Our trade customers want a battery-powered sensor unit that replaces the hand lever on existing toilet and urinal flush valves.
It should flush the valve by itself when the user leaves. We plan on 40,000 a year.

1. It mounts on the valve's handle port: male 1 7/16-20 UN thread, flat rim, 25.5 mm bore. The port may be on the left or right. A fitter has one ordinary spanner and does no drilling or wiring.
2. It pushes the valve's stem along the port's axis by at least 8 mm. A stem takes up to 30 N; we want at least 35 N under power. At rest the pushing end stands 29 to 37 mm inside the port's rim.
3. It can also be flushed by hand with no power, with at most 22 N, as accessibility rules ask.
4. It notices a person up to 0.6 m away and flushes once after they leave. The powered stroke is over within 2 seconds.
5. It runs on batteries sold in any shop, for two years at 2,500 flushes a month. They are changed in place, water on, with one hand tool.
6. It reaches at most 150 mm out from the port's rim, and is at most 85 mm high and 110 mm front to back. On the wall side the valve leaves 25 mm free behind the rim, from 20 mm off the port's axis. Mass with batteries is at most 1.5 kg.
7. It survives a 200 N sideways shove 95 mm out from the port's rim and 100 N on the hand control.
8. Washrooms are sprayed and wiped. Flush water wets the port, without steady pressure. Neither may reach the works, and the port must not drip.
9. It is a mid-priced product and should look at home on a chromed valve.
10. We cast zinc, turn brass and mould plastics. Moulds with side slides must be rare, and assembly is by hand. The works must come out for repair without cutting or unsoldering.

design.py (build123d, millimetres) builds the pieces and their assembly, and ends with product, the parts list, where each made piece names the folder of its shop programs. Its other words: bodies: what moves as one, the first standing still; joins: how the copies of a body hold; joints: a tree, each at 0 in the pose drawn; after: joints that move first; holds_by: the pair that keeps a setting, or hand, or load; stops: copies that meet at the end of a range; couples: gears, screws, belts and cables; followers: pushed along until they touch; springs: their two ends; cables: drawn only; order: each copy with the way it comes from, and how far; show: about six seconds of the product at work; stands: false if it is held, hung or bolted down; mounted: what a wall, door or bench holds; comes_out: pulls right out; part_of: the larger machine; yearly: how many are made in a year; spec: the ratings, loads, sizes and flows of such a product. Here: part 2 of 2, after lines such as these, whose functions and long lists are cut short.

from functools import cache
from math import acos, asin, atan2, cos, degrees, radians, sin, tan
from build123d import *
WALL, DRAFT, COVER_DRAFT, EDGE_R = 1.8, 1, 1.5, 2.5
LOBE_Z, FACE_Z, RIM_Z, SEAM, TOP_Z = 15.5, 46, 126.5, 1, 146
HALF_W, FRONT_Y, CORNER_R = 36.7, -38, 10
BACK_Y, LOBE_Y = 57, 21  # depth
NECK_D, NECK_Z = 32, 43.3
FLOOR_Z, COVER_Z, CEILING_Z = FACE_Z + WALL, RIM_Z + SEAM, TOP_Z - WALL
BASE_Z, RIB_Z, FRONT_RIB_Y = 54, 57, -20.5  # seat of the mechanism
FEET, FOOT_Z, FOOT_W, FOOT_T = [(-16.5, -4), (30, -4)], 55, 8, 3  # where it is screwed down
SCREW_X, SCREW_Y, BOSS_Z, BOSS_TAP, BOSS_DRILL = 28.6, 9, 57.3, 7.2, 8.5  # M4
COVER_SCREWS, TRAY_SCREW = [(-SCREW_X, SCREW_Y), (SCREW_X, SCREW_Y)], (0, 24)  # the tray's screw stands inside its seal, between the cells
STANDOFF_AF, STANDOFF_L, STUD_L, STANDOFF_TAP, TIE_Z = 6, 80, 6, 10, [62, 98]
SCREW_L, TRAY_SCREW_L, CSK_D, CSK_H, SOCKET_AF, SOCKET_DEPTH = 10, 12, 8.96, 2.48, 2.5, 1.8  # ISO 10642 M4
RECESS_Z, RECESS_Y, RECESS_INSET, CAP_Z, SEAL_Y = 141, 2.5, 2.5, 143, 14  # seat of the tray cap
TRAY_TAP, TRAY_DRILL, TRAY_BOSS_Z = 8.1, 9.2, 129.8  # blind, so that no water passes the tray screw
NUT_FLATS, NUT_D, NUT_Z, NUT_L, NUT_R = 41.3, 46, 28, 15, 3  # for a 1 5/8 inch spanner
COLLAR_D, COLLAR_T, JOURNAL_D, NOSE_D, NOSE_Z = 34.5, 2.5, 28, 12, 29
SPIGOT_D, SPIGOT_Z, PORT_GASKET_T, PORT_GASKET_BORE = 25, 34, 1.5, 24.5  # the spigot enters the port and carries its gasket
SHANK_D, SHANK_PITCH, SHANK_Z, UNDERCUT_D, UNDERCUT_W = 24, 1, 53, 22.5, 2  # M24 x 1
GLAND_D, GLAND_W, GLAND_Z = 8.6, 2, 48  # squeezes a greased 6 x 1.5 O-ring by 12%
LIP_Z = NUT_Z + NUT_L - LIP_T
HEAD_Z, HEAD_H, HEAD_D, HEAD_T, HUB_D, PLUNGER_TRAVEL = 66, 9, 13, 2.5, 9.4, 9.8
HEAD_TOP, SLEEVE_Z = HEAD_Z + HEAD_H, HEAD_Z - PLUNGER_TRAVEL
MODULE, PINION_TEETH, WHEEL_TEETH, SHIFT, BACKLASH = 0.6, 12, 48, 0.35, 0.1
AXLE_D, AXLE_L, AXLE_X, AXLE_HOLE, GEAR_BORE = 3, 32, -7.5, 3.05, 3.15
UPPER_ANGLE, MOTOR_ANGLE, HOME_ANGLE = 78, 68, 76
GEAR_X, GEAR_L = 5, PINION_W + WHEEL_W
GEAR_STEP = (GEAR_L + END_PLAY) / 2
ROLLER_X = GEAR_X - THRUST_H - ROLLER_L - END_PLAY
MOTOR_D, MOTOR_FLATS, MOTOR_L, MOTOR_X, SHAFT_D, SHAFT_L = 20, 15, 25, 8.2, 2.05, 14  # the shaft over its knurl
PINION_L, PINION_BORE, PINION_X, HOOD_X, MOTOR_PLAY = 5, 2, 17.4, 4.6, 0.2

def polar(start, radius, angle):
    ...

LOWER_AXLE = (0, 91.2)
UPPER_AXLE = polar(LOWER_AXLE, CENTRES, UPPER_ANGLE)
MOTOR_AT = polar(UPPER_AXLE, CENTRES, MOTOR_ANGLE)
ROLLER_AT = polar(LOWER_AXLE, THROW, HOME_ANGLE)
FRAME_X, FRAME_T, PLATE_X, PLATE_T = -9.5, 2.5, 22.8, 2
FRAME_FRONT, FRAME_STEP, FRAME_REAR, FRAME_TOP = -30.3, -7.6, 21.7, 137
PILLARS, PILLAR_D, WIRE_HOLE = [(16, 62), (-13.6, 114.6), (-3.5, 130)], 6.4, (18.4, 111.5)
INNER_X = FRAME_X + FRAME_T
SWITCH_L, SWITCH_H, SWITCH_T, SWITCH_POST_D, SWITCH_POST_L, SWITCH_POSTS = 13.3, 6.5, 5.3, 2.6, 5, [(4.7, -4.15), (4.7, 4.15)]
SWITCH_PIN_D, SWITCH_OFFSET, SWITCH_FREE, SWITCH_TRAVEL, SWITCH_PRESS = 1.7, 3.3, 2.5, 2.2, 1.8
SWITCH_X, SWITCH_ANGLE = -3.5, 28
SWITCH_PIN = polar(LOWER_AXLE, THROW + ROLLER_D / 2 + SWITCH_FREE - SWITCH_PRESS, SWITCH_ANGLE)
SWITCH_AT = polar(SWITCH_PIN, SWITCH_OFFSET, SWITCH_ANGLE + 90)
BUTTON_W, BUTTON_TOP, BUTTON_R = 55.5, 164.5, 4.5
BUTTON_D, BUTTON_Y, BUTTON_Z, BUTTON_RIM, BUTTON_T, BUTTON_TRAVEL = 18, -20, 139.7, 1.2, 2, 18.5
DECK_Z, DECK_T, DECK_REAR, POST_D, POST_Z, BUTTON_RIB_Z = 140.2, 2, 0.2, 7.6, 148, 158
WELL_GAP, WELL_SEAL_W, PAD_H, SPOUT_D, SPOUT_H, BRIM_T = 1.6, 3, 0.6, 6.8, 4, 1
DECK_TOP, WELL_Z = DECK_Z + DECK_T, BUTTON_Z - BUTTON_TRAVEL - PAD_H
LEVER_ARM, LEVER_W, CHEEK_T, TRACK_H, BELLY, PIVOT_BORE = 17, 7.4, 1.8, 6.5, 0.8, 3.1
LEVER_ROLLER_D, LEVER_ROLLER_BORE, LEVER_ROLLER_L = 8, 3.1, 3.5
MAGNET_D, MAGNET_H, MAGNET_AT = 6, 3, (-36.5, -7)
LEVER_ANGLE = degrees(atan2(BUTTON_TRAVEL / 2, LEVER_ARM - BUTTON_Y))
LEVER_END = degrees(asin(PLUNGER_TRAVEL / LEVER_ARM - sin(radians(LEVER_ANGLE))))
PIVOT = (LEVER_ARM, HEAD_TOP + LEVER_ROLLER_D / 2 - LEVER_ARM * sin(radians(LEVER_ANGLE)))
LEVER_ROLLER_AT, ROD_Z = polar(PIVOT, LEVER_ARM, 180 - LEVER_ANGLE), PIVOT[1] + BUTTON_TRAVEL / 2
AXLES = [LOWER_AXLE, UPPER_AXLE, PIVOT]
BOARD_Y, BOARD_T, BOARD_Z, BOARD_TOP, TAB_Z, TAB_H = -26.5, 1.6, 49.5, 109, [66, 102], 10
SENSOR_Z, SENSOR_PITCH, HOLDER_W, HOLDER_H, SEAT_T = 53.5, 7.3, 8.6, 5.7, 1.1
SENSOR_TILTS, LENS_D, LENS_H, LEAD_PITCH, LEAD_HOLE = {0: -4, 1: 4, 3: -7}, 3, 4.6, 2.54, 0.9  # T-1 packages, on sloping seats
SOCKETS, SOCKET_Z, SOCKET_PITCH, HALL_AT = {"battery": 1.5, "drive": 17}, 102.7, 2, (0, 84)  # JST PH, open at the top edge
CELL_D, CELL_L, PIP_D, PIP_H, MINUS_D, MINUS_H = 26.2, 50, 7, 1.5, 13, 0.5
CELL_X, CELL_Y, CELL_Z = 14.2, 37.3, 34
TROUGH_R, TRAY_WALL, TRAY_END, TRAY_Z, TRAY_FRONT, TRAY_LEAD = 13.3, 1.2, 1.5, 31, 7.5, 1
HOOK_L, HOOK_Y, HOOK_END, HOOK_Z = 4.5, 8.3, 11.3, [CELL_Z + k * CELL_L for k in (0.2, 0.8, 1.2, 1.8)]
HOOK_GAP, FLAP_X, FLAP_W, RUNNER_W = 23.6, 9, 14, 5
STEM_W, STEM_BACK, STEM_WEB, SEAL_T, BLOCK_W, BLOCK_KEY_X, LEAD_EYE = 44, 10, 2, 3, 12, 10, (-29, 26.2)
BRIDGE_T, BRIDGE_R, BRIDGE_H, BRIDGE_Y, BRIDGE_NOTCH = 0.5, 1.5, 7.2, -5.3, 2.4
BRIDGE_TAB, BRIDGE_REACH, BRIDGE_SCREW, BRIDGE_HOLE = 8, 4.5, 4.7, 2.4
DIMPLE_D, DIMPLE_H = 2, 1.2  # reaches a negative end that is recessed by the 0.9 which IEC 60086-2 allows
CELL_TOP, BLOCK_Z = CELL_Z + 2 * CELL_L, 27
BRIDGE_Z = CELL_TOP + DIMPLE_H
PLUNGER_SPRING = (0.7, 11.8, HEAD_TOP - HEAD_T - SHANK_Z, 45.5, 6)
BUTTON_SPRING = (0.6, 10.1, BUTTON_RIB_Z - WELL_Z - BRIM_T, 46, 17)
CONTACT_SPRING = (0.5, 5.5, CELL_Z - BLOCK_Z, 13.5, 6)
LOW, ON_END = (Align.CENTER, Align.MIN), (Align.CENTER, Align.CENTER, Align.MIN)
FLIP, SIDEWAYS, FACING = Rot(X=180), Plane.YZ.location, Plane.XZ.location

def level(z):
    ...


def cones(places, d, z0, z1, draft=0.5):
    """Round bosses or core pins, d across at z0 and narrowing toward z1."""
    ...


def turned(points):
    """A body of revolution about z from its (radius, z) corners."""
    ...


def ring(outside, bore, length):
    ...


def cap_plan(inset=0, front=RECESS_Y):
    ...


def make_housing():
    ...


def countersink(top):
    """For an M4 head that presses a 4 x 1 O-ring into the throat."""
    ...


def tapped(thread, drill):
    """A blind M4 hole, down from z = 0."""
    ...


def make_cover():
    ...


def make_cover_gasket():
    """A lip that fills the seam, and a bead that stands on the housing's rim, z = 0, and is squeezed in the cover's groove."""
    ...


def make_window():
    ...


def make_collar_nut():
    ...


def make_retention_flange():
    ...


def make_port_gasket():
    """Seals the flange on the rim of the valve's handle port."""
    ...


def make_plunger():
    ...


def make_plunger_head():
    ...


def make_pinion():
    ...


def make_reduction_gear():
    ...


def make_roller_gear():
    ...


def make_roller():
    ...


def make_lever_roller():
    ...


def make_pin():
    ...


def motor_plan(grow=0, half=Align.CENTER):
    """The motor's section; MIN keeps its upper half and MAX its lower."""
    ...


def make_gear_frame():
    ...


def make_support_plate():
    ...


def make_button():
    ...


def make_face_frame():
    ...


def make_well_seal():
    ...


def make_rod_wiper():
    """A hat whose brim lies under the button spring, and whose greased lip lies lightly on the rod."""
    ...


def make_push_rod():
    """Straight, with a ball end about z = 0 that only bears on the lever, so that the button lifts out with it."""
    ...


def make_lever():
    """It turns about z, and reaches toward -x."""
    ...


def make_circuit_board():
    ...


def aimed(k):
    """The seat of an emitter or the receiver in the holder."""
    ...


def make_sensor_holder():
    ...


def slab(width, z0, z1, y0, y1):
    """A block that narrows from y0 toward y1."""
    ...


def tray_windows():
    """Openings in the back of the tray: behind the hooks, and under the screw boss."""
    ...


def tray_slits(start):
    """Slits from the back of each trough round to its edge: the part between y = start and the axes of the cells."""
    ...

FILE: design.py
def make_battery_tray():
    outside, shelf = TROUGH_R + TRAY_WALL, BRIDGE_Z + BRIDGE_T
    rows = (-CELL_X, 0), (CELL_X, 0)
    with BuildPart() as troughs:
        with BuildSketch(), Locations(*rows):
            Circle(TROUGH_R)
            Rectangle(RUNNER_W, TROUGH_R, align=LOW)
            with Locations((0, -TRAY_FRONT)):
                Trapezoid(2 * TROUGH_R + 0.15, TRAY_FRONT, 90 - degrees(atan2(0.075, TRAY_FRONT)), align=LOW)
        extrude(amount=TOP_Z)
        add(slab(70, TRAY_Z + TRAY_END, shelf + 0.1, -TRAY_FRONT, outside), mode=Mode.INTERSECT)
    with BuildPart() as tray:
        with BuildSketch():
            with Locations(*rows):
                Circle(outside)
                Rectangle(RUNNER_W, outside, align=LOW)  # flat that runs on the rails
            Rectangle(CELL_X, 5.5, align=LOW)
        extrude(amount=TOP_Z)
        add(slab(70, TRAY_Z, shelf + TRAY_END + 0.2, 0, outside), mode=Mode.INTERSECT)
        add(slab(2 * (CELL_X + outside), TRAY_Z, shelf + TRAY_END + 0.2, 0, -TRAY_FRONT))
        for end in -TRAY_FRONT, STEM_BACK:  # stem that carries the cap
            add(slab(STEM_W, shelf + 0.5, CAP_Z, 0, end))
        web = slab(STEM_WEB, shelf, TOP_Z, STEM_BACK, BRIDGE_Y)  # welded to the cap behind its screw, it keeps the cap's rear edge on the seal
        add(slab(STEM_W - 3, shelf + TRAY_END, TOP_Z, -TRAY_FRONT, STEM_BACK - 1.5) - web, mode=Mode.SUBTRACT)
        add(troughs.part, mode=Mode.SUBTRACT)
        with Locations(FACING):  # boss for the bridge contact
            add(cones([(0, BRIDGE_Z + BRIDGE_SCREW)], 5.8, 1 - STEM_BACK, -BRIDGE_Y))
            add(cones([(0, BRIDGE_Z + BRIDGE_SCREW)], 1.8, -BRIDGE_Y, -2.5), mode=Mode.SUBTRACT)
        with Locations(*rows):  # notches for its tabs
            add(slab(BRIDGE_TAB + 1, shelf - 1, shelf + 3, -TRAY_FRONT, BRIDGE_Y + BRIDGE_R), mode=Mode.SUBTRACT)
        add([tray_windows(), tray_slits(outside), tray_slits(-TRAY_FRONT)], mode=Mode.SUBTRACT)
        with BuildSketch(level(TRAY_Z)) as lead:  # chamfer round the foot
            RectangleRounded(2 * (CELL_X + outside - TRAY_LEAD), 4 * outside, outside - TRAY_LEAD, align=(Align.CENTER, Align.MAX))
        add(Pos(Y=outside - TRAY_LEAD) * extrude(lead.sketch, TOP_Z, taper=-40, mode=Mode.PRIVATE), mode=Mode.INTERSECT)
        with BuildSketch(level(TRAY_Z)), Locations(*[(x, -TRAY_FRONT) for x, _ in rows]):  # notches for the contact springs
            Trapezoid(10, TRAY_FRONT + 4.5, 86, align=LOW)
        extrude(amount=TRAY_END + 0.2, mode=Mode.SUBTRACT)
        tip, back = HOOK_GAP - TROUGH_R, outside - 0.2
        with BuildSketch() as hooks:  # hooks that the cells snap past
            with Locations(rows[1]):
                Polygon((back, 0), (tip, 0), (tip, -HOOK_Y), (TROUGH_R, -HOOK_END), (back - 0.2, -HOOK_END), align=None)
                Circle(CELL_D / 2, mode=Mode.SUBTRACT)
            mirror(about=Plane.YZ)
        bar = extrude(hooks.sketch, TOP_Z, mode=Mode.PRIVATE)
        add([bar & slab(70, z - HOOK_L / 2, z + HOOK_L / 2, 0, -outside) for z in HOOK_Z])
    return tray.part

def make_tray_cap():
    with BuildPart() as cap:
        with BuildSketch(level(CAP_Z)):
            add(cap_plan(0.3))
        extrude(amount=TOP_Z - CAP_Z, taper=1)
        with BuildSketch(level(CAP_Z)), Locations((0, CELL_Y + (STEM_BACK - TRAY_FRONT) / 2)):  # rim round the stem of the tray
            RectangleRounded(STEM_W + 2.8, STEM_BACK + TRAY_FRONT + 2.8, 1)
            Rectangle(STEM_W + 0.2, STEM_BACK + TRAY_FRONT + 0.2, mode=Mode.SUBTRACT)
        extrude(amount=-1.4)
        with BuildSketch(level(CAP_Z)):  # boss and heel: they limit the seal's squeeze, and keep the rear edge down
            with Locations(TRAY_SCREW):
                Circle(4.8)
            with Locations((0, RECESS_Y + 2.5)):
                SlotOverall(STEM_W, WALL)
        extrude(amount=RECESS_Z - CAP_Z, taper=1)
        with Locations(TRAY_SCREW):
            add(countersink(TOP_Z), mode=Mode.SUBTRACT)
    return cap.part


def make_tray_seal():
    """A ring round the tray's opening and its screw."""
    with BuildPart() as seal:
        with BuildSketch():
            add(cap_plan(0.3, SEAL_Y))
            add(cap_plan(3.4, SEAL_Y), mode=Mode.SUBTRACT)
        extrude(amount=SEAL_T)
    return seal.part


def make_bridge_contact():
    """A bar with two dimpled tabs bent under the top wall of the tray; z = 0 is their underside."""
    with BuildPart() as bridge:
        with BuildSketch(Plane.YZ):
            with BuildLine():
                FilletPolyline((BRIDGE_Y - BRIDGE_T / 2, BRIDGE_H), (BRIDGE_Y - BRIDGE_T / 2, BRIDGE_T / 2), (BRIDGE_REACH, BRIDGE_T / 2), radius=BRIDGE_R + BRIDGE_T / 2)
            trace(line_width=BRIDGE_T)
        extrude(amount=CELL_X + BRIDGE_TAB / 2, both=True)
        Box(2 * CELL_X - BRIDGE_TAB, 20, 2 * BRIDGE_NOTCH, mode=Mode.SUBTRACT)
        for z, mode in (0, Mode.ADD), (BRIDGE_T, Mode.SUBTRACT):
            add(cones([(-CELL_X, 0), (CELL_X, 0)], DIMPLE_D + 2 * DIMPLE_H, z, z - DIMPLE_H, 45), mode=mode)
        with BuildSketch(Plane.XZ), Locations((0, BRIDGE_SCREW)):
            Circle(BRIDGE_HOLE / 2)
        extrude(amount=10, mode=Mode.SUBTRACT)
    return bridge.part


def block_arm():
    """Reaches into the front corner of the lobe, with an eye that keeps the battery leads there."""
    eye = Vector(LEAD_EYE) - Vector(0, CELL_Y)
    with BuildSketch() as arm:
        SlotCenterPoint((eye + Vector(-CELL_X, 0)) / 2, eye, 5.4)
        with Locations(eye):
            Circle(1.45, mode=Mode.SUBTRACT)
    return arm.sketch


def make_contact_block():
    floor, pegs = LOBE_Z + WALL, [(-CELL_X, 0), (CELL_X, 0)]
    with BuildPart() as block:
        with BuildSketch(level(floor)):
            SlotCenterToCenter(2 * CELL_X, BLOCK_W)
        extrude(amount=BLOCK_Z - floor, taper=1)
        with BuildSketch(level(floor)):
            SlotCenterToCenter(2 * CELL_X, BLOCK_W - 3)
        extrude(amount=BLOCK_Z - WALL - floor, taper=1, mode=Mode.SUBTRACT)
        with BuildSketch(level(BLOCK_Z)):
            add(block_arm())
        extrude(amount=-WALL)
        wire, outer = CONTACT_SPRING[:2]
        peg = outer - 2 * wire + 0.08  # the end coil grips it
        add([cones(pegs, peg, BLOCK_Z, BLOCK_Z + 1.2, 0), cones(pegs, peg, BLOCK_Z + 1.2, BLOCK_Z + 3, 15)])
        add(cones(pegs, 2, BLOCK_Z - WALL, BLOCK_Z + 1.6, 1), mode=Mode.SUBTRACT)
        Hole(1.6)
    return block.part


def make_spring(wire, outer, fitted, *_):
    return ring(outer, outer - 2 * wire, fitted)


# Bought parts
def make_socket_screw(length):
    with BuildPart() as screw:
        add(turned([(0, -length), (1.6, -length), (2, 0.4 - length), (2, -CSK_H), (CSK_D / 2, 0), (0, 0)]))
        with BuildSketch():
            RegularPolygon(SOCKET_AF / 2, 6, major_radius=False)
        extrude(amount=-SOCKET_DEPTH, mode=Mode.SUBTRACT)
    return screw.part


def make_standoff():
    with BuildPart() as standoff:
        with BuildSketch():
            RegularPolygon(STANDOFF_AF / 2, 6, major_radius=False)
        extrude(amount=STANDOFF_L)
        add(cones([(0, 0)], 4, 0, -STUD_L, 0))
        with Locations((0, 0, STANDOFF_L)):
            add(tapped(STANDOFF_TAP, STANDOFF_TAP + 2), mode=Mode.SUBTRACT)
    return standoff.part


def make_lead_ring():
    """An O-ring stretched round a standoff and two leads; it rolls off at the standoff's free end."""
    with BuildPart() as lead_ring:
        with BuildSketch():
            with BuildSketch(mode=Mode.PRIVATE) as bundle:
                r = (STANDOFF_AF / 2 - 0.1) / cos(radians(30))  # it grips the flats
                Polygon(*[polar((0, 0), r, angle) for angle in range(180, 361, 60)], (1.4, STANDOFF_AF / 2 + 1.3), (-1.4, STANDOFF_AF / 2 + 1.3), align=None)
            offset(bundle.sketch, 1)
            add(bundle.sketch, mode=Mode.SUBTRACT)
        extrude(amount=0.5, both=True)
    return lead_ring.part


def make_lensed_diode():
    with BuildPart() as diode:
        Cylinder(LENS_D / 2, LENS_H - LENS_D / 2, align=ON_END)
        with Locations((0, 0, LENS_H - LENS_D / 2)):
            Sphere(LENS_D / 2)
        Cylinder(1.9, 0.9, align=ON_END)
        add(cones([(-LEAD_PITCH / 2, 0), (LEAD_PITCH / 2, 0)], 0.5, 0, -SEAT_T - BOARD_T - 1, 0))
    return diode.part


def make_motor():
    with BuildPart() as motor:
        extrude(motor_plan(), -MOTOR_L)
        add(cones([(0, 0)], 6, -MOTOR_L - 2, 1.6, 0))
        with Locations((0, -6, -MOTOR_L - 2), (0, 6, -MOTOR_L - 2)):  # solder tags
            Box(2, 0.4, 4)
        add(cones([(0, 0)], SHAFT_D + 0.05, -MOTOR_L, 2, 0), mode=Mode.SUBTRACT)
    return motor.part


def make_home_switch():
    with BuildPart() as switch:
        Box(SWITCH_H, SWITCH_L, SWITCH_T, align=(Align.MIN, Align.CENTER, Align.MIN))
        add(cones(SWITCH_POSTS, SWITCH_POST_D, 0, -SWITCH_POST_L, 0))
        with BuildSketch(Plane.YZ), Locations((-SWITCH_OFFSET, SWITCH_T / 2)):
            Circle(SWITCH_PIN_D / 2 + 0.05)
        extrude(amount=4, mode=Mode.SUBTRACT)
        with Locations(*[(SWITCH_H + 1.75, y, SWITCH_T / 2) for y in (-4.4, 0, 4.4)]):
            Box(3.5, 0.5, 1.8)
    return switch.part


def make_switch_button():
    with BuildPart() as button:
        with BuildSketch(Plane.YZ.offset(-SWITCH_FREE)), Locations((-SWITCH_OFFSET, SWITCH_T / 2)):
            Circle(SWITCH_PIN_D / 2)
        extrude(amount=SWITCH_FREE + 1.6)
        fillet(button.edges().sort_by(Axis.X)[0], 0.7)
    return button.part


def make_cell():
    return turned([(0, 0), (MINUS_D / 2, 0), (MINUS_D / 2, MINUS_H), (CELL_D / 2, MINUS_H),
                   (CELL_D / 2, CELL_L - PIP_H), (PIP_D / 2, CELL_L - PIP_H), (PIP_D / 2, CELL_L), (0, CELL_L)])


def make_tapping_screw(d, length):
    return turned([(0, -length), (0.1 * d, -length), (d / 2, 0.8 * d - length), (d / 2, 0), (0.95 * d, 0), (0.95 * d, 0.48 * d), (0.62 * d, 0.83 * d), (0, 0.83 * d)])


def across(at, x, angle=0):
    """Place of a piece whose own z lies along x."""
    return Plane.YZ.location * Pos(*at, x) * Rot(Z=angle)


def meshed(wheel, toward):
    """Angle of the pinion that meshes with a wheel at this angle, on this side of it."""
    return toward + 180 - (180 - WHEEL_TEETH * (toward - wheel)) / PINION_TEETH


THIRD = meshed(HOME_ANGLE, UPPER_ANGLE)
SECOND = meshed(THIRD, UPPER_ANGLE + 180)
FIRST = meshed(SECOND, UPPER_ANGLE)

LEVER_PLACE, HOLDER_PLACE = across(PIVOT, 0, -LEVER_ANGLE), Pos(Y=BOARD_Y - BOARD_T) * FACING

if __name__ == "__main__":
    gear, cell, screw, diode = make_reduction_gear(), make_cell(), make_tapping_screw(2.9, 9.5), make_lensed_diode()

    axle = turned([(0, 0), (1.2, 0), (AXLE_D / 2, 0.3), (AXLE_D / 2, AXLE_L - 0.3), (1.2, AXLE_L), (0, AXLE_L)])
    cover_screw, standoff, lead_ring, contact_spring = make_socket_screw(SCREW_L), make_standoff(), make_lead_ring(), make_spring(*CONTACT_SPRING)
    screw_seal = Torus(2.5, 0.5)
    assembly = Compound(children=[
        make_housing(),  # Housing-1
        make_cover(),  # Cover-1
        Pos(Z=RIM_Z) * make_cover_gasket(),  # Cover gasket-1
        make_window(),  # Window-1
        Pos(Z=NUT_Z) * make_collar_nut(),  # Collar nut-1
        make_retention_flange(),  # Retention flange-1
        Pos(Z=LIP_Z - COLLAR_T - PORT_GASKET_T) * make_port_gasket(),  # Port gasket-1
        Pos(Z=GLAND_Z) * Torus(3.75, 0.75),  # Rod seal-1
        make_plunger(),  # Plunger-1
        Pos(Z=HEAD_Z) * make_plunger_head(),  # Plunger head-1
        Pos(Z=SHANK_Z) * make_spring(*PLUNGER_SPRING),  # Plunger spring-1
        SIDEWAYS * make_gear_frame(),  # Gear frame-1
        SIDEWAYS * make_support_plate(),  # Support plate-1
        *[across(at, AXLE_X) * axle for at in AXLES],  # Axle
        across(MOTOR_AT, MOTOR_X) * make_motor(),  # Motor-1
        across(MOTOR_AT, MOTOR_X) * cones([(0, 0)], SHAFT_D, -MOTOR_L, SHAFT_L, 0),  # Motor shaft-1
        across(MOTOR_AT, PINION_X, meshed(FIRST, MOTOR_ANGLE)) * make_pinion(),  # Pinion-1
        across(UPPER_AXLE, GEAR_X + GEAR_L + 2 * GEAR_STEP, FIRST) * FLIP * gear,  # Reduction gear-1
        across(LOWER_AXLE, GEAR_X + GEAR_L + GEAR_STEP, SECOND) * FLIP * gear,  # Reduction gear-2
        across(UPPER_AXLE, GEAR_X + GEAR_L, THIRD) * FLIP * gear,  # Reduction gear-3
        across(LOWER_AXLE, GEAR_X, HOME_ANGLE) * make_roller_gear(),  # Roller gear-1
        across(ROLLER_AT, ROLLER_X) * make_roller(),  # Roller-1
        LEVER_PLACE * make_lever(),  # Lever-1
        across(LEVER_ROLLER_AT, -LEVER_ROLLER_L / 2) * make_lever_roller(),  # Lever roller-1
        across(LEVER_ROLLER_AT, -LEVER_W / 2) * make_pin(),  # Pin-1
        LEVER_PLACE * Pos(*MAGNET_AT) * Rot(X=-90) * cones([(0, 0)], MAGNET_D, 0, MAGNET_H, 0),  # Magnet-1
        across(SWITCH_AT, SWITCH_X, SWITCH_ANGLE) * make_home_switch(),  # Home switch-1
        across(SWITCH_AT, SWITCH_X, SWITCH_ANGLE) * make_switch_button(),  # Switch button-1
        *[across(at, PLATE_X + PLATE_T) * screw for at in PILLARS],  # Tapping screw
        Pos(0, CELL_Y, BLOCK_Z) * screw,  # Tapping screw-4
        *[Pos(x, y, FOOT_Z + FOOT_T) * screw for x, y in FEET],  # Frame screw
        make_button(),  # Button-1
        Pos(0, BUTTON_Y, WELL_Z + BRIM_T) * make_spring(*BUTTON_SPRING),  # Button spring-1
        Pos(0, BUTTON_Y, ROD_Z) * make_push_rod(),  # Push rod-1
        make_face_frame(),  # Face frame-1
        Pos(Z=DECK_TOP) * make_well_seal(),  # Well seal-1
        Pos(0, BUTTON_Y, WELL_Z) * make_rod_wiper(),  # Rod wiper-1
        Pos(Y=BOARD_Y) * FACING * make_circuit_board(),  # Circuit board-1
        HOLDER_PLACE * make_sensor_holder(),  # Sensor holder-1
        *[HOLDER_PLACE * aimed(k) * diode for k in (0, 1)],  # Emitter
        HOLDER_PLACE * aimed(3) * diode,  # Receiver-1
        *[Pos(x, y, BOSS_Z) * standoff for x, y in COVER_SCREWS],  # Standoff
        *[Pos(*COVER_SCREWS[0], z) * lead_ring for z in TIE_Z],  # Lead ring
        *[Pos(x, y, RECESS_Z) * cover_screw for x, y in COVER_SCREWS],  # Cover screw
        *[Pos(x, y, RECESS_Z - CSK_H) * screw_seal for x, y in COVER_SCREWS],  # Screw seal
        Pos(Y=CELL_Y) * make_battery_tray(),  # Battery tray-1
        make_tray_cap(),  # Tray cap-1
        Pos(Z=CAP_Z - SEAL_T) * make_tray_seal(),  # Tray seal-1
        Pos(*TRAY_SCREW, TOP_Z) * make_socket_screw(TRAY_SCREW_L),  # Tray screw-1
        Pos(*TRAY_SCREW, TOP_Z - CSK_H) * screw_seal,  # Screw seal-3
        Pos(0, CELL_Y, BRIDGE_Z) * make_bridge_contact(),  # Bridge contact-1
        Pos(0, CELL_Y + BRIDGE_Y - BRIDGE_T, BRIDGE_Z + BRIDGE_SCREW) * FACING * make_tapping_screw(2.2, 6.5),  # Bridge screw-1
        *[Pos(-CELL_X, CELL_Y, CELL_Z + k * CELL_L) * FLIP * cell for k in (1, 2)],  # Cell
        *[Pos(CELL_X, CELL_Y, CELL_Z + k * CELL_L) * cell for k in (0, 1)],  # Cell
        Pos(Y=CELL_Y) * make_contact_block(),  # Contact block-1
        *[Pos(x, CELL_Y, BLOCK_Z) * contact_spring for x in (-CELL_X, CELL_X)],  # Contact spring
    ])


def made(name, material, finish, **words):
    return {name: {"folder": name.lower().replace(" ", "_"), "material": material, "finish": finish, **words}}


def thread(male, d, pitch, z0, z1, at=(0, 0)):
    return {"male": male, "d": d, "pitch": pitch, "from": [*at, z0], "to": [*at, z1]}


def hinge(name, on, at):
    return {"name": name, "type": "hinge", "on": on, "moves": name, "at": [0, *at], "axis": [1, 0, 0]}


def put(way, travel, *copies):
    """One step of assembly for each copy, all from the same side."""
    return [{"put": [copy], "from": way, "travel": travel} for copy in copies]


def group(name, first, *steps):
    return {"group": name, "steps": [{"put": first}, *(step for some in steps for step in some)]}


def wire(colour, socket, pin_no, *points):
    """A lead through these points, on the side of the gear frame where nothing moves, and round its front edge to a socket of the board."""
    x, y, z = SOCKETS[socket] - pin_no * SOCKET_PITCH, BOARD_Y - BOARD_T - 2.4, BOARD_TOP + (4 if socket == "battery" else 7.5) - 1.2 * (pin_no % 2)
    front = FRAME_FRONT - 1.2 - 1.2 * (pin_no // 2)
    points = [*points, (FRAME_X - 5, FRAME_FRONT + 5, z), (FRAME_X - 1, front, z), (x - 3, front, z), (x, y, BOARD_TOP + 1), (x, y, SOCKET_Z + 2)]
    ways = [(Vector(points[min(k + 1, len(points) - 1)]) - Vector(points[max(k - 1, 0)])).normalized() for k in range(len(points))]
    return {"d": 1.2, "finish": f"{colour} plastic", "through": [["frame", list(p), list(w)] for p, w in zip(points, ways)]}


def battery_run(side):
    """Up through the eye of the contact block, along the corner of the lobe and under both rings."""
    x, y = LEAD_EYE[0] + side * 0.65, SCREW_Y + STANDOFF_AF / 2 + 0.65
    tied = [(side * 0.65 - SCREW_X, y, z + up) for z in TIE_Z for up in (-2, 4.5)]
    return [(x + 3, LEAD_EYE[1] + 1.5, 21.5), (x, LEAD_EYE[1], 24), (x, LEAD_EYE[1], 28), (x, 24, 36), (x, 23.7, 47), (x, 18, 56), *tied, (side - 23, 14, 107), (side - 21, -8, 108)]


def switch_tag(k):
    return (SWITCH_MID, *polar(polar(SWITCH_AT, SWITCH_H + 3, SWITCH_ANGLE), 4.4 * k, SWITCH_ANGLE + 90))


UP, DOWN, LEFT, RIGHT, FRONT = [0, 0, 1], [0, 0, -1], [-1, 0, 0], [1, 0, 0], [0, -1, 0]
MOTOR_NAME = "DC motor 130 size 6 V 2 W 11000 rpm 4.5 ohm, long knurled shaft 2 x 14"
SWITCH_NAME = "sealed microswitch 13.3 x 6.5 x 5.3 with posts, long-stroke pin plunger, 24 V 0.1 A"
RATIO, TAG_X, SWITCH_MID = -PINION_TEETH / WHEEL_TEETH, MOTOR_X - MOTOR_L - 4, SWITCH_X + SWITCH_T / 2
UNSCREWED, TRAY_OUT, FLUSH = 11 * 360, 120, 360 / RATIO ** 4

product = {
    "name": "Side-mount sensor flush actuator",
    "yearly": 40000,
    "pieces": {
        **made("Housing", "zinc", "chrome", threads=[thread(False, SHANK_D, SHANK_PITCH, NECK_Z, BASE_Z),
                                                     *[thread(False, 4, 0.7, BOSS_Z, BOSS_Z - BOSS_TAP, at) for at in COVER_SCREWS]]),
        **made("Cover", "zinc", "chrome", threads=[thread(False, 4, 0.7, RECESS_Z, RECESS_Z - TRAY_TAP, TRAY_SCREW)]),
        **made("Cover gasket", "rubber EPDM", "black rubber"),
        **made("Window", "PC", "#140f0e plastic"),
        **made("Collar nut", "brass CW617N", "chrome"),
        **made("Retention flange", "brass C360", "brass", threads=[thread(True, SHANK_D, SHANK_PITCH, NECK_Z + UNDERCUT_W, SHANK_Z)]),
        **made("Port gasket", "rubber EPDM", "black rubber"),
        **made("Plunger", "stainless steel 316", "stainless steel"),
        **made("Plunger head", "acetal (POM)", "white plastic"),
        **made("Plunger spring", "stainless steel 304", "stainless steel"),
        **made("Gear frame", "PA6-GF30", "dark grey plastic"),
        **made("Support plate", "PA6-GF30", "dark grey plastic"),
        **made("Pinion", "brass C360", "brass"),
        **made("Reduction gear", "acetal (POM)", "white plastic"),
        **made("Roller gear", "acetal (POM)", "white plastic"),
        **made("Roller", "sintered bronze", "bronze"),
        **made("Lever roller", "sintered bronze", "bronze"),
        **made("Pin", "stainless steel 304", "stainless steel", set=True),
        **made("Button", "ABS", "#211d1c plastic"),
        **made("Button spring", "stainless steel 304", "stainless steel"),
        **made("Push rod", "stainless steel 304", "stainless steel"),
        **made("Lever", "PA6-GF30", "dark grey plastic"),
        **made("Face frame", "ABS", "black plastic"),
        **made("Well seal", "foam", "black rubber"),
        **made("Rod wiper", "rubber EPDM", "black rubber"),
        **made("Circuit board", "FR4", "green plastic"),
        **made("Sensor holder", "ABS", "black plastic", set=True),
        **made("Battery tray", "ABS", "black plastic"),
        **made("Tray cap", "ABS", "#211d1c plastic"),
        **made("Tray seal", "foam", "black rubber"),
        **made("Bridge contact", "phosphor bronze", "nickel"),
        **made("Contact block", "ABS", "black plastic"),
        **made("Contact spring", "spring steel", "nickel"),
        "Rod seal": {"bought": "ORING 6x1.5", "material": "rubber EPDM"},
        "Screw seal": {"bought": "ORING 4x1", "material": "rubber EPDM"},
        "Axle": {"bought": "ISO2338 3x32", "material": "stainless steel 304"},
        "Motor": {"bought": MOTOR_NAME, "finish": "zinc steel", "grams": 17},
        "Motor shaft": {"bought": MOTOR_NAME, "finish": "steel", "grams": 1},
        "Home switch": {"bought": SWITCH_NAME, "finish": "black plastic", "grams": 0.5},
        "Switch button": {"bought": SWITCH_NAME, "finish": "red plastic", "grams": 0.02},
        "Magnet": {"bought": "MAGNET 6x3"},
        "Emitter": {"bought": "infrared emitter SFH 4346, 3 mm lens, 940 nm, 100 mA", "finish": "#1c1c30 plastic", "grams": 0.15},
        "Receiver": {"bought": "photodiode SFH 229 FA, 3 mm lens with daylight filter", "finish": "black plastic", "grams": 0.15},
        "Lead ring": {"bought": "O-ring 6 x 1, stretched round standoff and leads", "material": "rubber EPDM", "finish": "black rubber", "grams": 0.02},
        "Cell": {"bought": "alkaline C cell LR14 1.5 V", "finish": "steel", "grams": 68},
        "Standoff": {"bought": "hexagon standoff M4 x 80, male and female", "material": "brass C360", "finish": "nickel", "grams": 21,
                     "threads": [thread(True, 4, 0.7, 0, -STUD_L), thread(False, 4, 0.7, STANDOFF_L, STANDOFF_L - STANDOFF_TAP)]},
        "Cover screw": {"bought": "ISO10642 M4x10", "material": "stainless steel 304", "finish": "stainless steel"},
        "Tray screw": {"bought": "ISO10642 M4x12", "material": "stainless steel 304", "finish": "stainless steel"},
        "Tapping screw": {"bought": "TAPPING 2.9x9.5"},
        "Frame screw": {"bought": "TAPPING 2.9x9.5"},
        "Bridge screw": {"bought": "TAPPING 2.2x6.5"},
    },
    "bodies": {
        "frame": ["Housing-1"],
        "nut": ["Collar nut-1"],
        "motor": ["Motor shaft-1", "Pinion-1"],
        "first gear": ["Reduction gear-1"],
        "second gear": ["Reduction gear-2"],
        "third gear": ["Reduction gear-3"],
        "roller gear": ["Roller gear-1"],
        "roller": ["Roller-1"],
        "plunger": ["Plunger-1", "Plunger head-1", "Plunger spring-1"],  # only the top of the spring moves with it
        "button": ["Button-1", "Button spring-1", "Push rod-1"],  # only the top of the spring moves with it
        "lever": ["Lever-1", "Pin-1", "Magnet-1"],
        "lever roller": ["Lever roller-1"],
        "switch": ["Switch button-1"],
        "tray screw": ["Tray screw-1"],
        "tray": ["Battery tray-1", "Tray cap-1", "Tray seal-1", "Screw seal-3", "Bridge contact-1", "Bridge screw-1", "Cell-1", "Cell-2", "Cell-3", "Cell-4"],
    },
    "joins": [
        ["Window-1", "Housing-1", "glue"],
        ["Plunger head-1", "Plunger-1", "overmould"],
        ["Retention flange-1", "Housing-1", "glue"],  # thread locker, which also seals the thread
        ["Pinion-1", "Motor shaft-1", "press"],  # the shaft's knurl cuts into the bore
        ["Port gasket-1", "Retention flange-1", "press"],
        ["Pin-1", "Lever-1", "stake"],
        ["Magnet-1", "Lever-1", "glue"],
        ["Push rod-1", "Button-1", "press"],
        ["Rod wiper-1", "Face frame-1", "press"],
        ["Well seal-1", "Face frame-1", "glue"],
        *[[diode, "Circuit board-1", "solder"] for diode in ("Emitter-1", "Emitter-2", "Receiver-1")],
        *[[f"Lead ring-{k}", "Standoff-1", "press"] for k in (1, 2)],  # stretched over it
        ["Sensor holder-1", "Circuit board-1", "stake"],
        ["Tray cap-1", "Battery tray-1", "weld"],  # ultrasonic; its energy director has melted away
        ["Tray seal-1", "Tray cap-1", "glue"],
        *[[f"Contact spring-{k}", "Contact block-1", "press"] for k in (1, 2)],
        *[[f"Cell-{k}", "Battery tray-1", "snap"] for k in (1, 2, 3, 4)],
    ],
    "joints": [
        {"name": "nut", "type": "hinge", "on": "frame", "moves": "nut", "at": [0, 0, LIP_Z], "axis": UP},
        hinge("motor", "frame", MOTOR_AT) | {"range": [0, FLUSH]},  # one flush; the motor goes on the same way for the next
        hinge("first gear", "frame", UPPER_AXLE),
        hinge("second gear", "frame", LOWER_AXLE),
        hinge("third gear", "frame", UPPER_AXLE),
        hinge("roller gear", "frame", LOWER_AXLE),
        hinge("roller", "roller gear", ROLLER_AT),
        hinge("lever", "frame", PIVOT) | {"range": [0, LEVER_ANGLE + LEVER_END]},
        hinge("lever roller", "lever", LEVER_ROLLER_AT),
        {"name": "plunger", "type": "slide", "on": "frame", "moves": "plunger", "at": [0, 0, SHANK_Z], "axis": DOWN, "range": [0, PLUNGER_TRAVEL]},
        {"name": "button", "type": "slide", "on": "frame", "moves": "button", "at": [0, BUTTON_Y, TOP_Z], "axis": DOWN, "range": [0, BUTTON_TRAVEL]},
        {"name": "switch", "type": "slide", "on": "frame", "moves": "switch", "at": [SWITCH_MID, *SWITCH_PIN], "axis": [0, *polar((0, 0), 1, SWITCH_ANGLE)],
         "range": [0, SWITCH_TRAVEL]},
        {"name": "tray screw", "type": "screw", "on": "frame", "moves": "tray screw", "at": [*TRAY_SCREW, TOP_Z], "axis": UP, "pitch": 0.7,
         "range": [0, UNSCREWED], "comes_out": True},
        {"name": "tray", "type": "slide", "on": "frame", "moves": "tray", "at": [0, CELL_Y, RECESS_Z], "axis": UP, "range": [0, TRAY_OUT],
         "comes_out": True, "after": {"tray screw": UNSCREWED}, "holds_by": "hand"},
    ],
    "stops": [
        {"joint": "plunger", "at": 0, "between": ["Plunger head-1", "Gear frame-1"]},
        {"joint": "plunger", "at": PLUNGER_TRAVEL, "between": ["Plunger head-1", "Retention flange-1"]},
        {"joint": "lever", "at": LEVER_ANGLE + LEVER_END, "between": ["Lever-1", "Gear frame-1"]},
        {"joint": "button", "at": 0, "between": ["Button-1", "Cover-1"]},
        {"joint": "button", "at": BUTTON_TRAVEL, "between": ["Button-1", "Face frame-1"]},
    ],
    "couples": [
        {"follows": "first gear", "drive": "motor", "ratio": RATIO, "between": ["Reduction gear-1", "Pinion-1"]},
        {"follows": "second gear", "drive": "first gear", "ratio": RATIO, "between": ["Reduction gear-2", "Reduction gear-1"]},
        {"follows": "third gear", "drive": "second gear", "ratio": RATIO, "between": ["Reduction gear-3", "Reduction gear-2"]},
        {"follows": "roller gear", "drive": "third gear", "ratio": RATIO, "between": ["Roller gear-1", "Reduction gear-3"]},
    ],
    "followers": [
        {"joint": "lever", "between": ["Lever-1", "Roller-1", "Push rod-1"], "toward": -1},
        {"joint": "plunger", "between": ["Plunger head-1", "Lever roller-1"], "toward": -1},
        {"joint": "switch", "between": ["Switch button-1", "Roller-1"], "toward": -1},
    ],
    "springs": [  # the two contact springs also press on the cells, and stay behind when the tray comes out
        {"copy": "Plunger spring-1", "from": ["frame", [0, 0, SHANK_Z]], "to": ["plunger", [0, 0, HEAD_TOP - HEAD_T]]},
        {"copy": "Button spring-1", "from": ["frame", [0, BUTTON_Y, WELL_Z + BRIM_T]], "to": ["button", [0, BUTTON_Y, BUTTON_RIB_Z]]},
    ],

    "cables": [  # they end in two PH plugs; the battery leads are soldered to their springs before these go on the block
        wire("red", "battery", 0, (-CELL_X, CELL_Y - 2.5, BLOCK_Z + 0.7), (-CELL_X - 2, 30.6, 27.3), (-19, 29.5, 22), *battery_run(-1)),
        wire("black", "battery", 1, (CELL_X, CELL_Y - 2.5, BLOCK_Z + 0.7), (8, 32.8, 27.7), (-6, 32.5, 27.7), (-11, 29.8, 27.3), (-17, 28.3, 21), *battery_run(1)),
        wire("red", "drive", 0, (TAG_X, MOTOR_AT[0], MOTOR_AT[1] - 6), (TAG_X - 1.5, 3, 117), (TAG_X, -10, 116)),
        wire("black", "drive", 1, (TAG_X, MOTOR_AT[0], MOTOR_AT[1] + 6), (TAG_X - 3, 3, 122), (TAG_X - 1.5, -10, 114.8)),
        *[wire("yellow", "drive", 2 + k, switch_tag(k), (INNER_X + 2, WIRE_HOLE[0], WIRE_HOLE[1] + 1.3 * k - 0.65), (FRAME_X - 2, WIRE_HOLE[0], WIRE_HOLE[1] + 1.3 * k - 0.65),
               (FRAME_X - 4 - 1.3 * k, 10, 110.5), (FRAME_X - 3 - 1.3 * k, -10, 112)) for k in (0, 1)],
    ],
    "order": [
        {"put": ["Housing-1"]},
        *put(DOWN, 40, "Window-1"),
        group("contacts", ["Contact block-1"], put(UP, 5, "Contact spring-1", "Contact spring-2")),
        *put(UP, 115, "@contacts", "Tapping screw-4", "Standoff-1", "Standoff-2"),
        {"put": ["Lead ring-1", "Lead ring-2"], "from": UP, "travel": 80},
        group("coupling", ["Retention flange-1"], put(UP, 12, "Rod seal-1"), put(DOWN, 12, "Port gasket-1"), put(UP, 30, "Collar nut-1")),
        *put(DOWN, 45, "@coupling"),  # screwed in with a pin spanner
        group("ram", ["Plunger-1"], put(UP, 12, "Plunger head-1")),  # the head is moulded on
        *put(UP, 130, "Plunger spring-1", "@ram"),
        group("follower", ["Lever-1"], put([0, *polar((0, 0), 1, 270 - LEVER_ANGLE)], 10, "Magnet-1", "Lever roller-1"), put(LEFT, 12, "Pin-1")),
        group("drive", ["Motor-1", "Motor shaft-1"], put(RIGHT, 8, "Pinion-1")),
        group("crank", ["Roller gear-1"], put(LEFT, 12, "Roller-1")),
        group("sensor", ["Circuit board-1"], put(FRONT, 6, "Sensor holder-1"),
              *[put([0, *polar((0, 0), 1, 180 - SENSOR_TILTS[k])], 10, diode) for k, diode in ((0, "Emitter-1"), (1, "Emitter-2"), (3, "Receiver-1"))]),
        group("mechanism", ["Gear frame-1"], put(RIGHT, 34, "Axle-1", "Axle-2", "Axle-3"),
              [{"put": ["Home switch-1", "Switch button-1"], "from": RIGHT, "travel": 34}],
              put(RIGHT, 45, "@follower", "@drive", "@crank", "Reduction gear-3", "Reduction gear-2", "Reduction gear-1", "@sensor", "Support plate-1"),
              put(RIGHT, 12, "Tapping screw-1", "Tapping screw-2", "Tapping screw-3")),
        *put(UP, 100, "@mechanism", "Frame screw-1", "Frame screw-2"),  # then the battery is plugged in
        group("well", ["Face frame-1"], put(UP, 25, "Rod wiper-1", "Well seal-1")),
        group("override", ["Button-1"], put(DOWN, 25, "Push rod-1")),
        *put(UP, 70, "Cover gasket-1", "@well", "Button spring-1", "@override", "Cover-1"),
        *put(UP, 32, "Screw seal-1", "Screw seal-2", "Cover screw-1", "Cover screw-2"),
        group("cap", ["Tray cap-1"], put(DOWN, 5, "Tray seal-1"), put(UP, 5, "Screw seal-3")),
        group("battery", ["Battery tray-1"], put(FRONT, 20, "Bridge contact-1", "Bridge screw-1"), put(UP, 6, "@cap"), put(FRONT, 30, "Cell-1", "Cell-2", "Cell-3", "Cell-4")),
        *put(UP, 135, "@battery"),
        *put(UP, 32, "Tray screw-1"),
    ],
    "show": [
        {"light": True, "seconds": 0.8},
        {"move": {"motor": FLUSH}, "seconds": 2.6, "steady": True},
        {"move": {"button": BUTTON_TRAVEL}, "seconds": 1.3},
        {"move": {"button": 0}, "seconds": 1.1},
    ],
    "stands": False,
    "mounted": ["Retention flange-1"],  # the collar nut draws it and its gasket against the handle port
    "part_of": "flush valve",
    "spec": {  # no water runs through the unit
        "size": [2 * HALF_W, BACK_Y - FRONT_Y, BUTTON_TOP], "grams": 1200, "volts": 6, "watts": 2, "mates": [["Collar nut-1", "1 7/16-20"]],
        "work": [{"drive": "motor", "by": "motor", "out": "plunger", "travel": 9, "newtons": 40, "rated": 2.5},
                 {"drive": "button", "by": "hand", "out": "plunger", "travel": 8, "newtons": 30}],
        "loads": [{"joint": "button", "newtons": 100}, {"on": "Cover-1", "newtons": 200, "way": RIGHT, "at": [-HALF_W, 0, COVER_Z + 5]},
                  {"on": "Cover-1", "newtons": 200, "way": [0, 1, 0], "at": [0, FRONT_Y, COVER_Z + 5]}],
    },
}
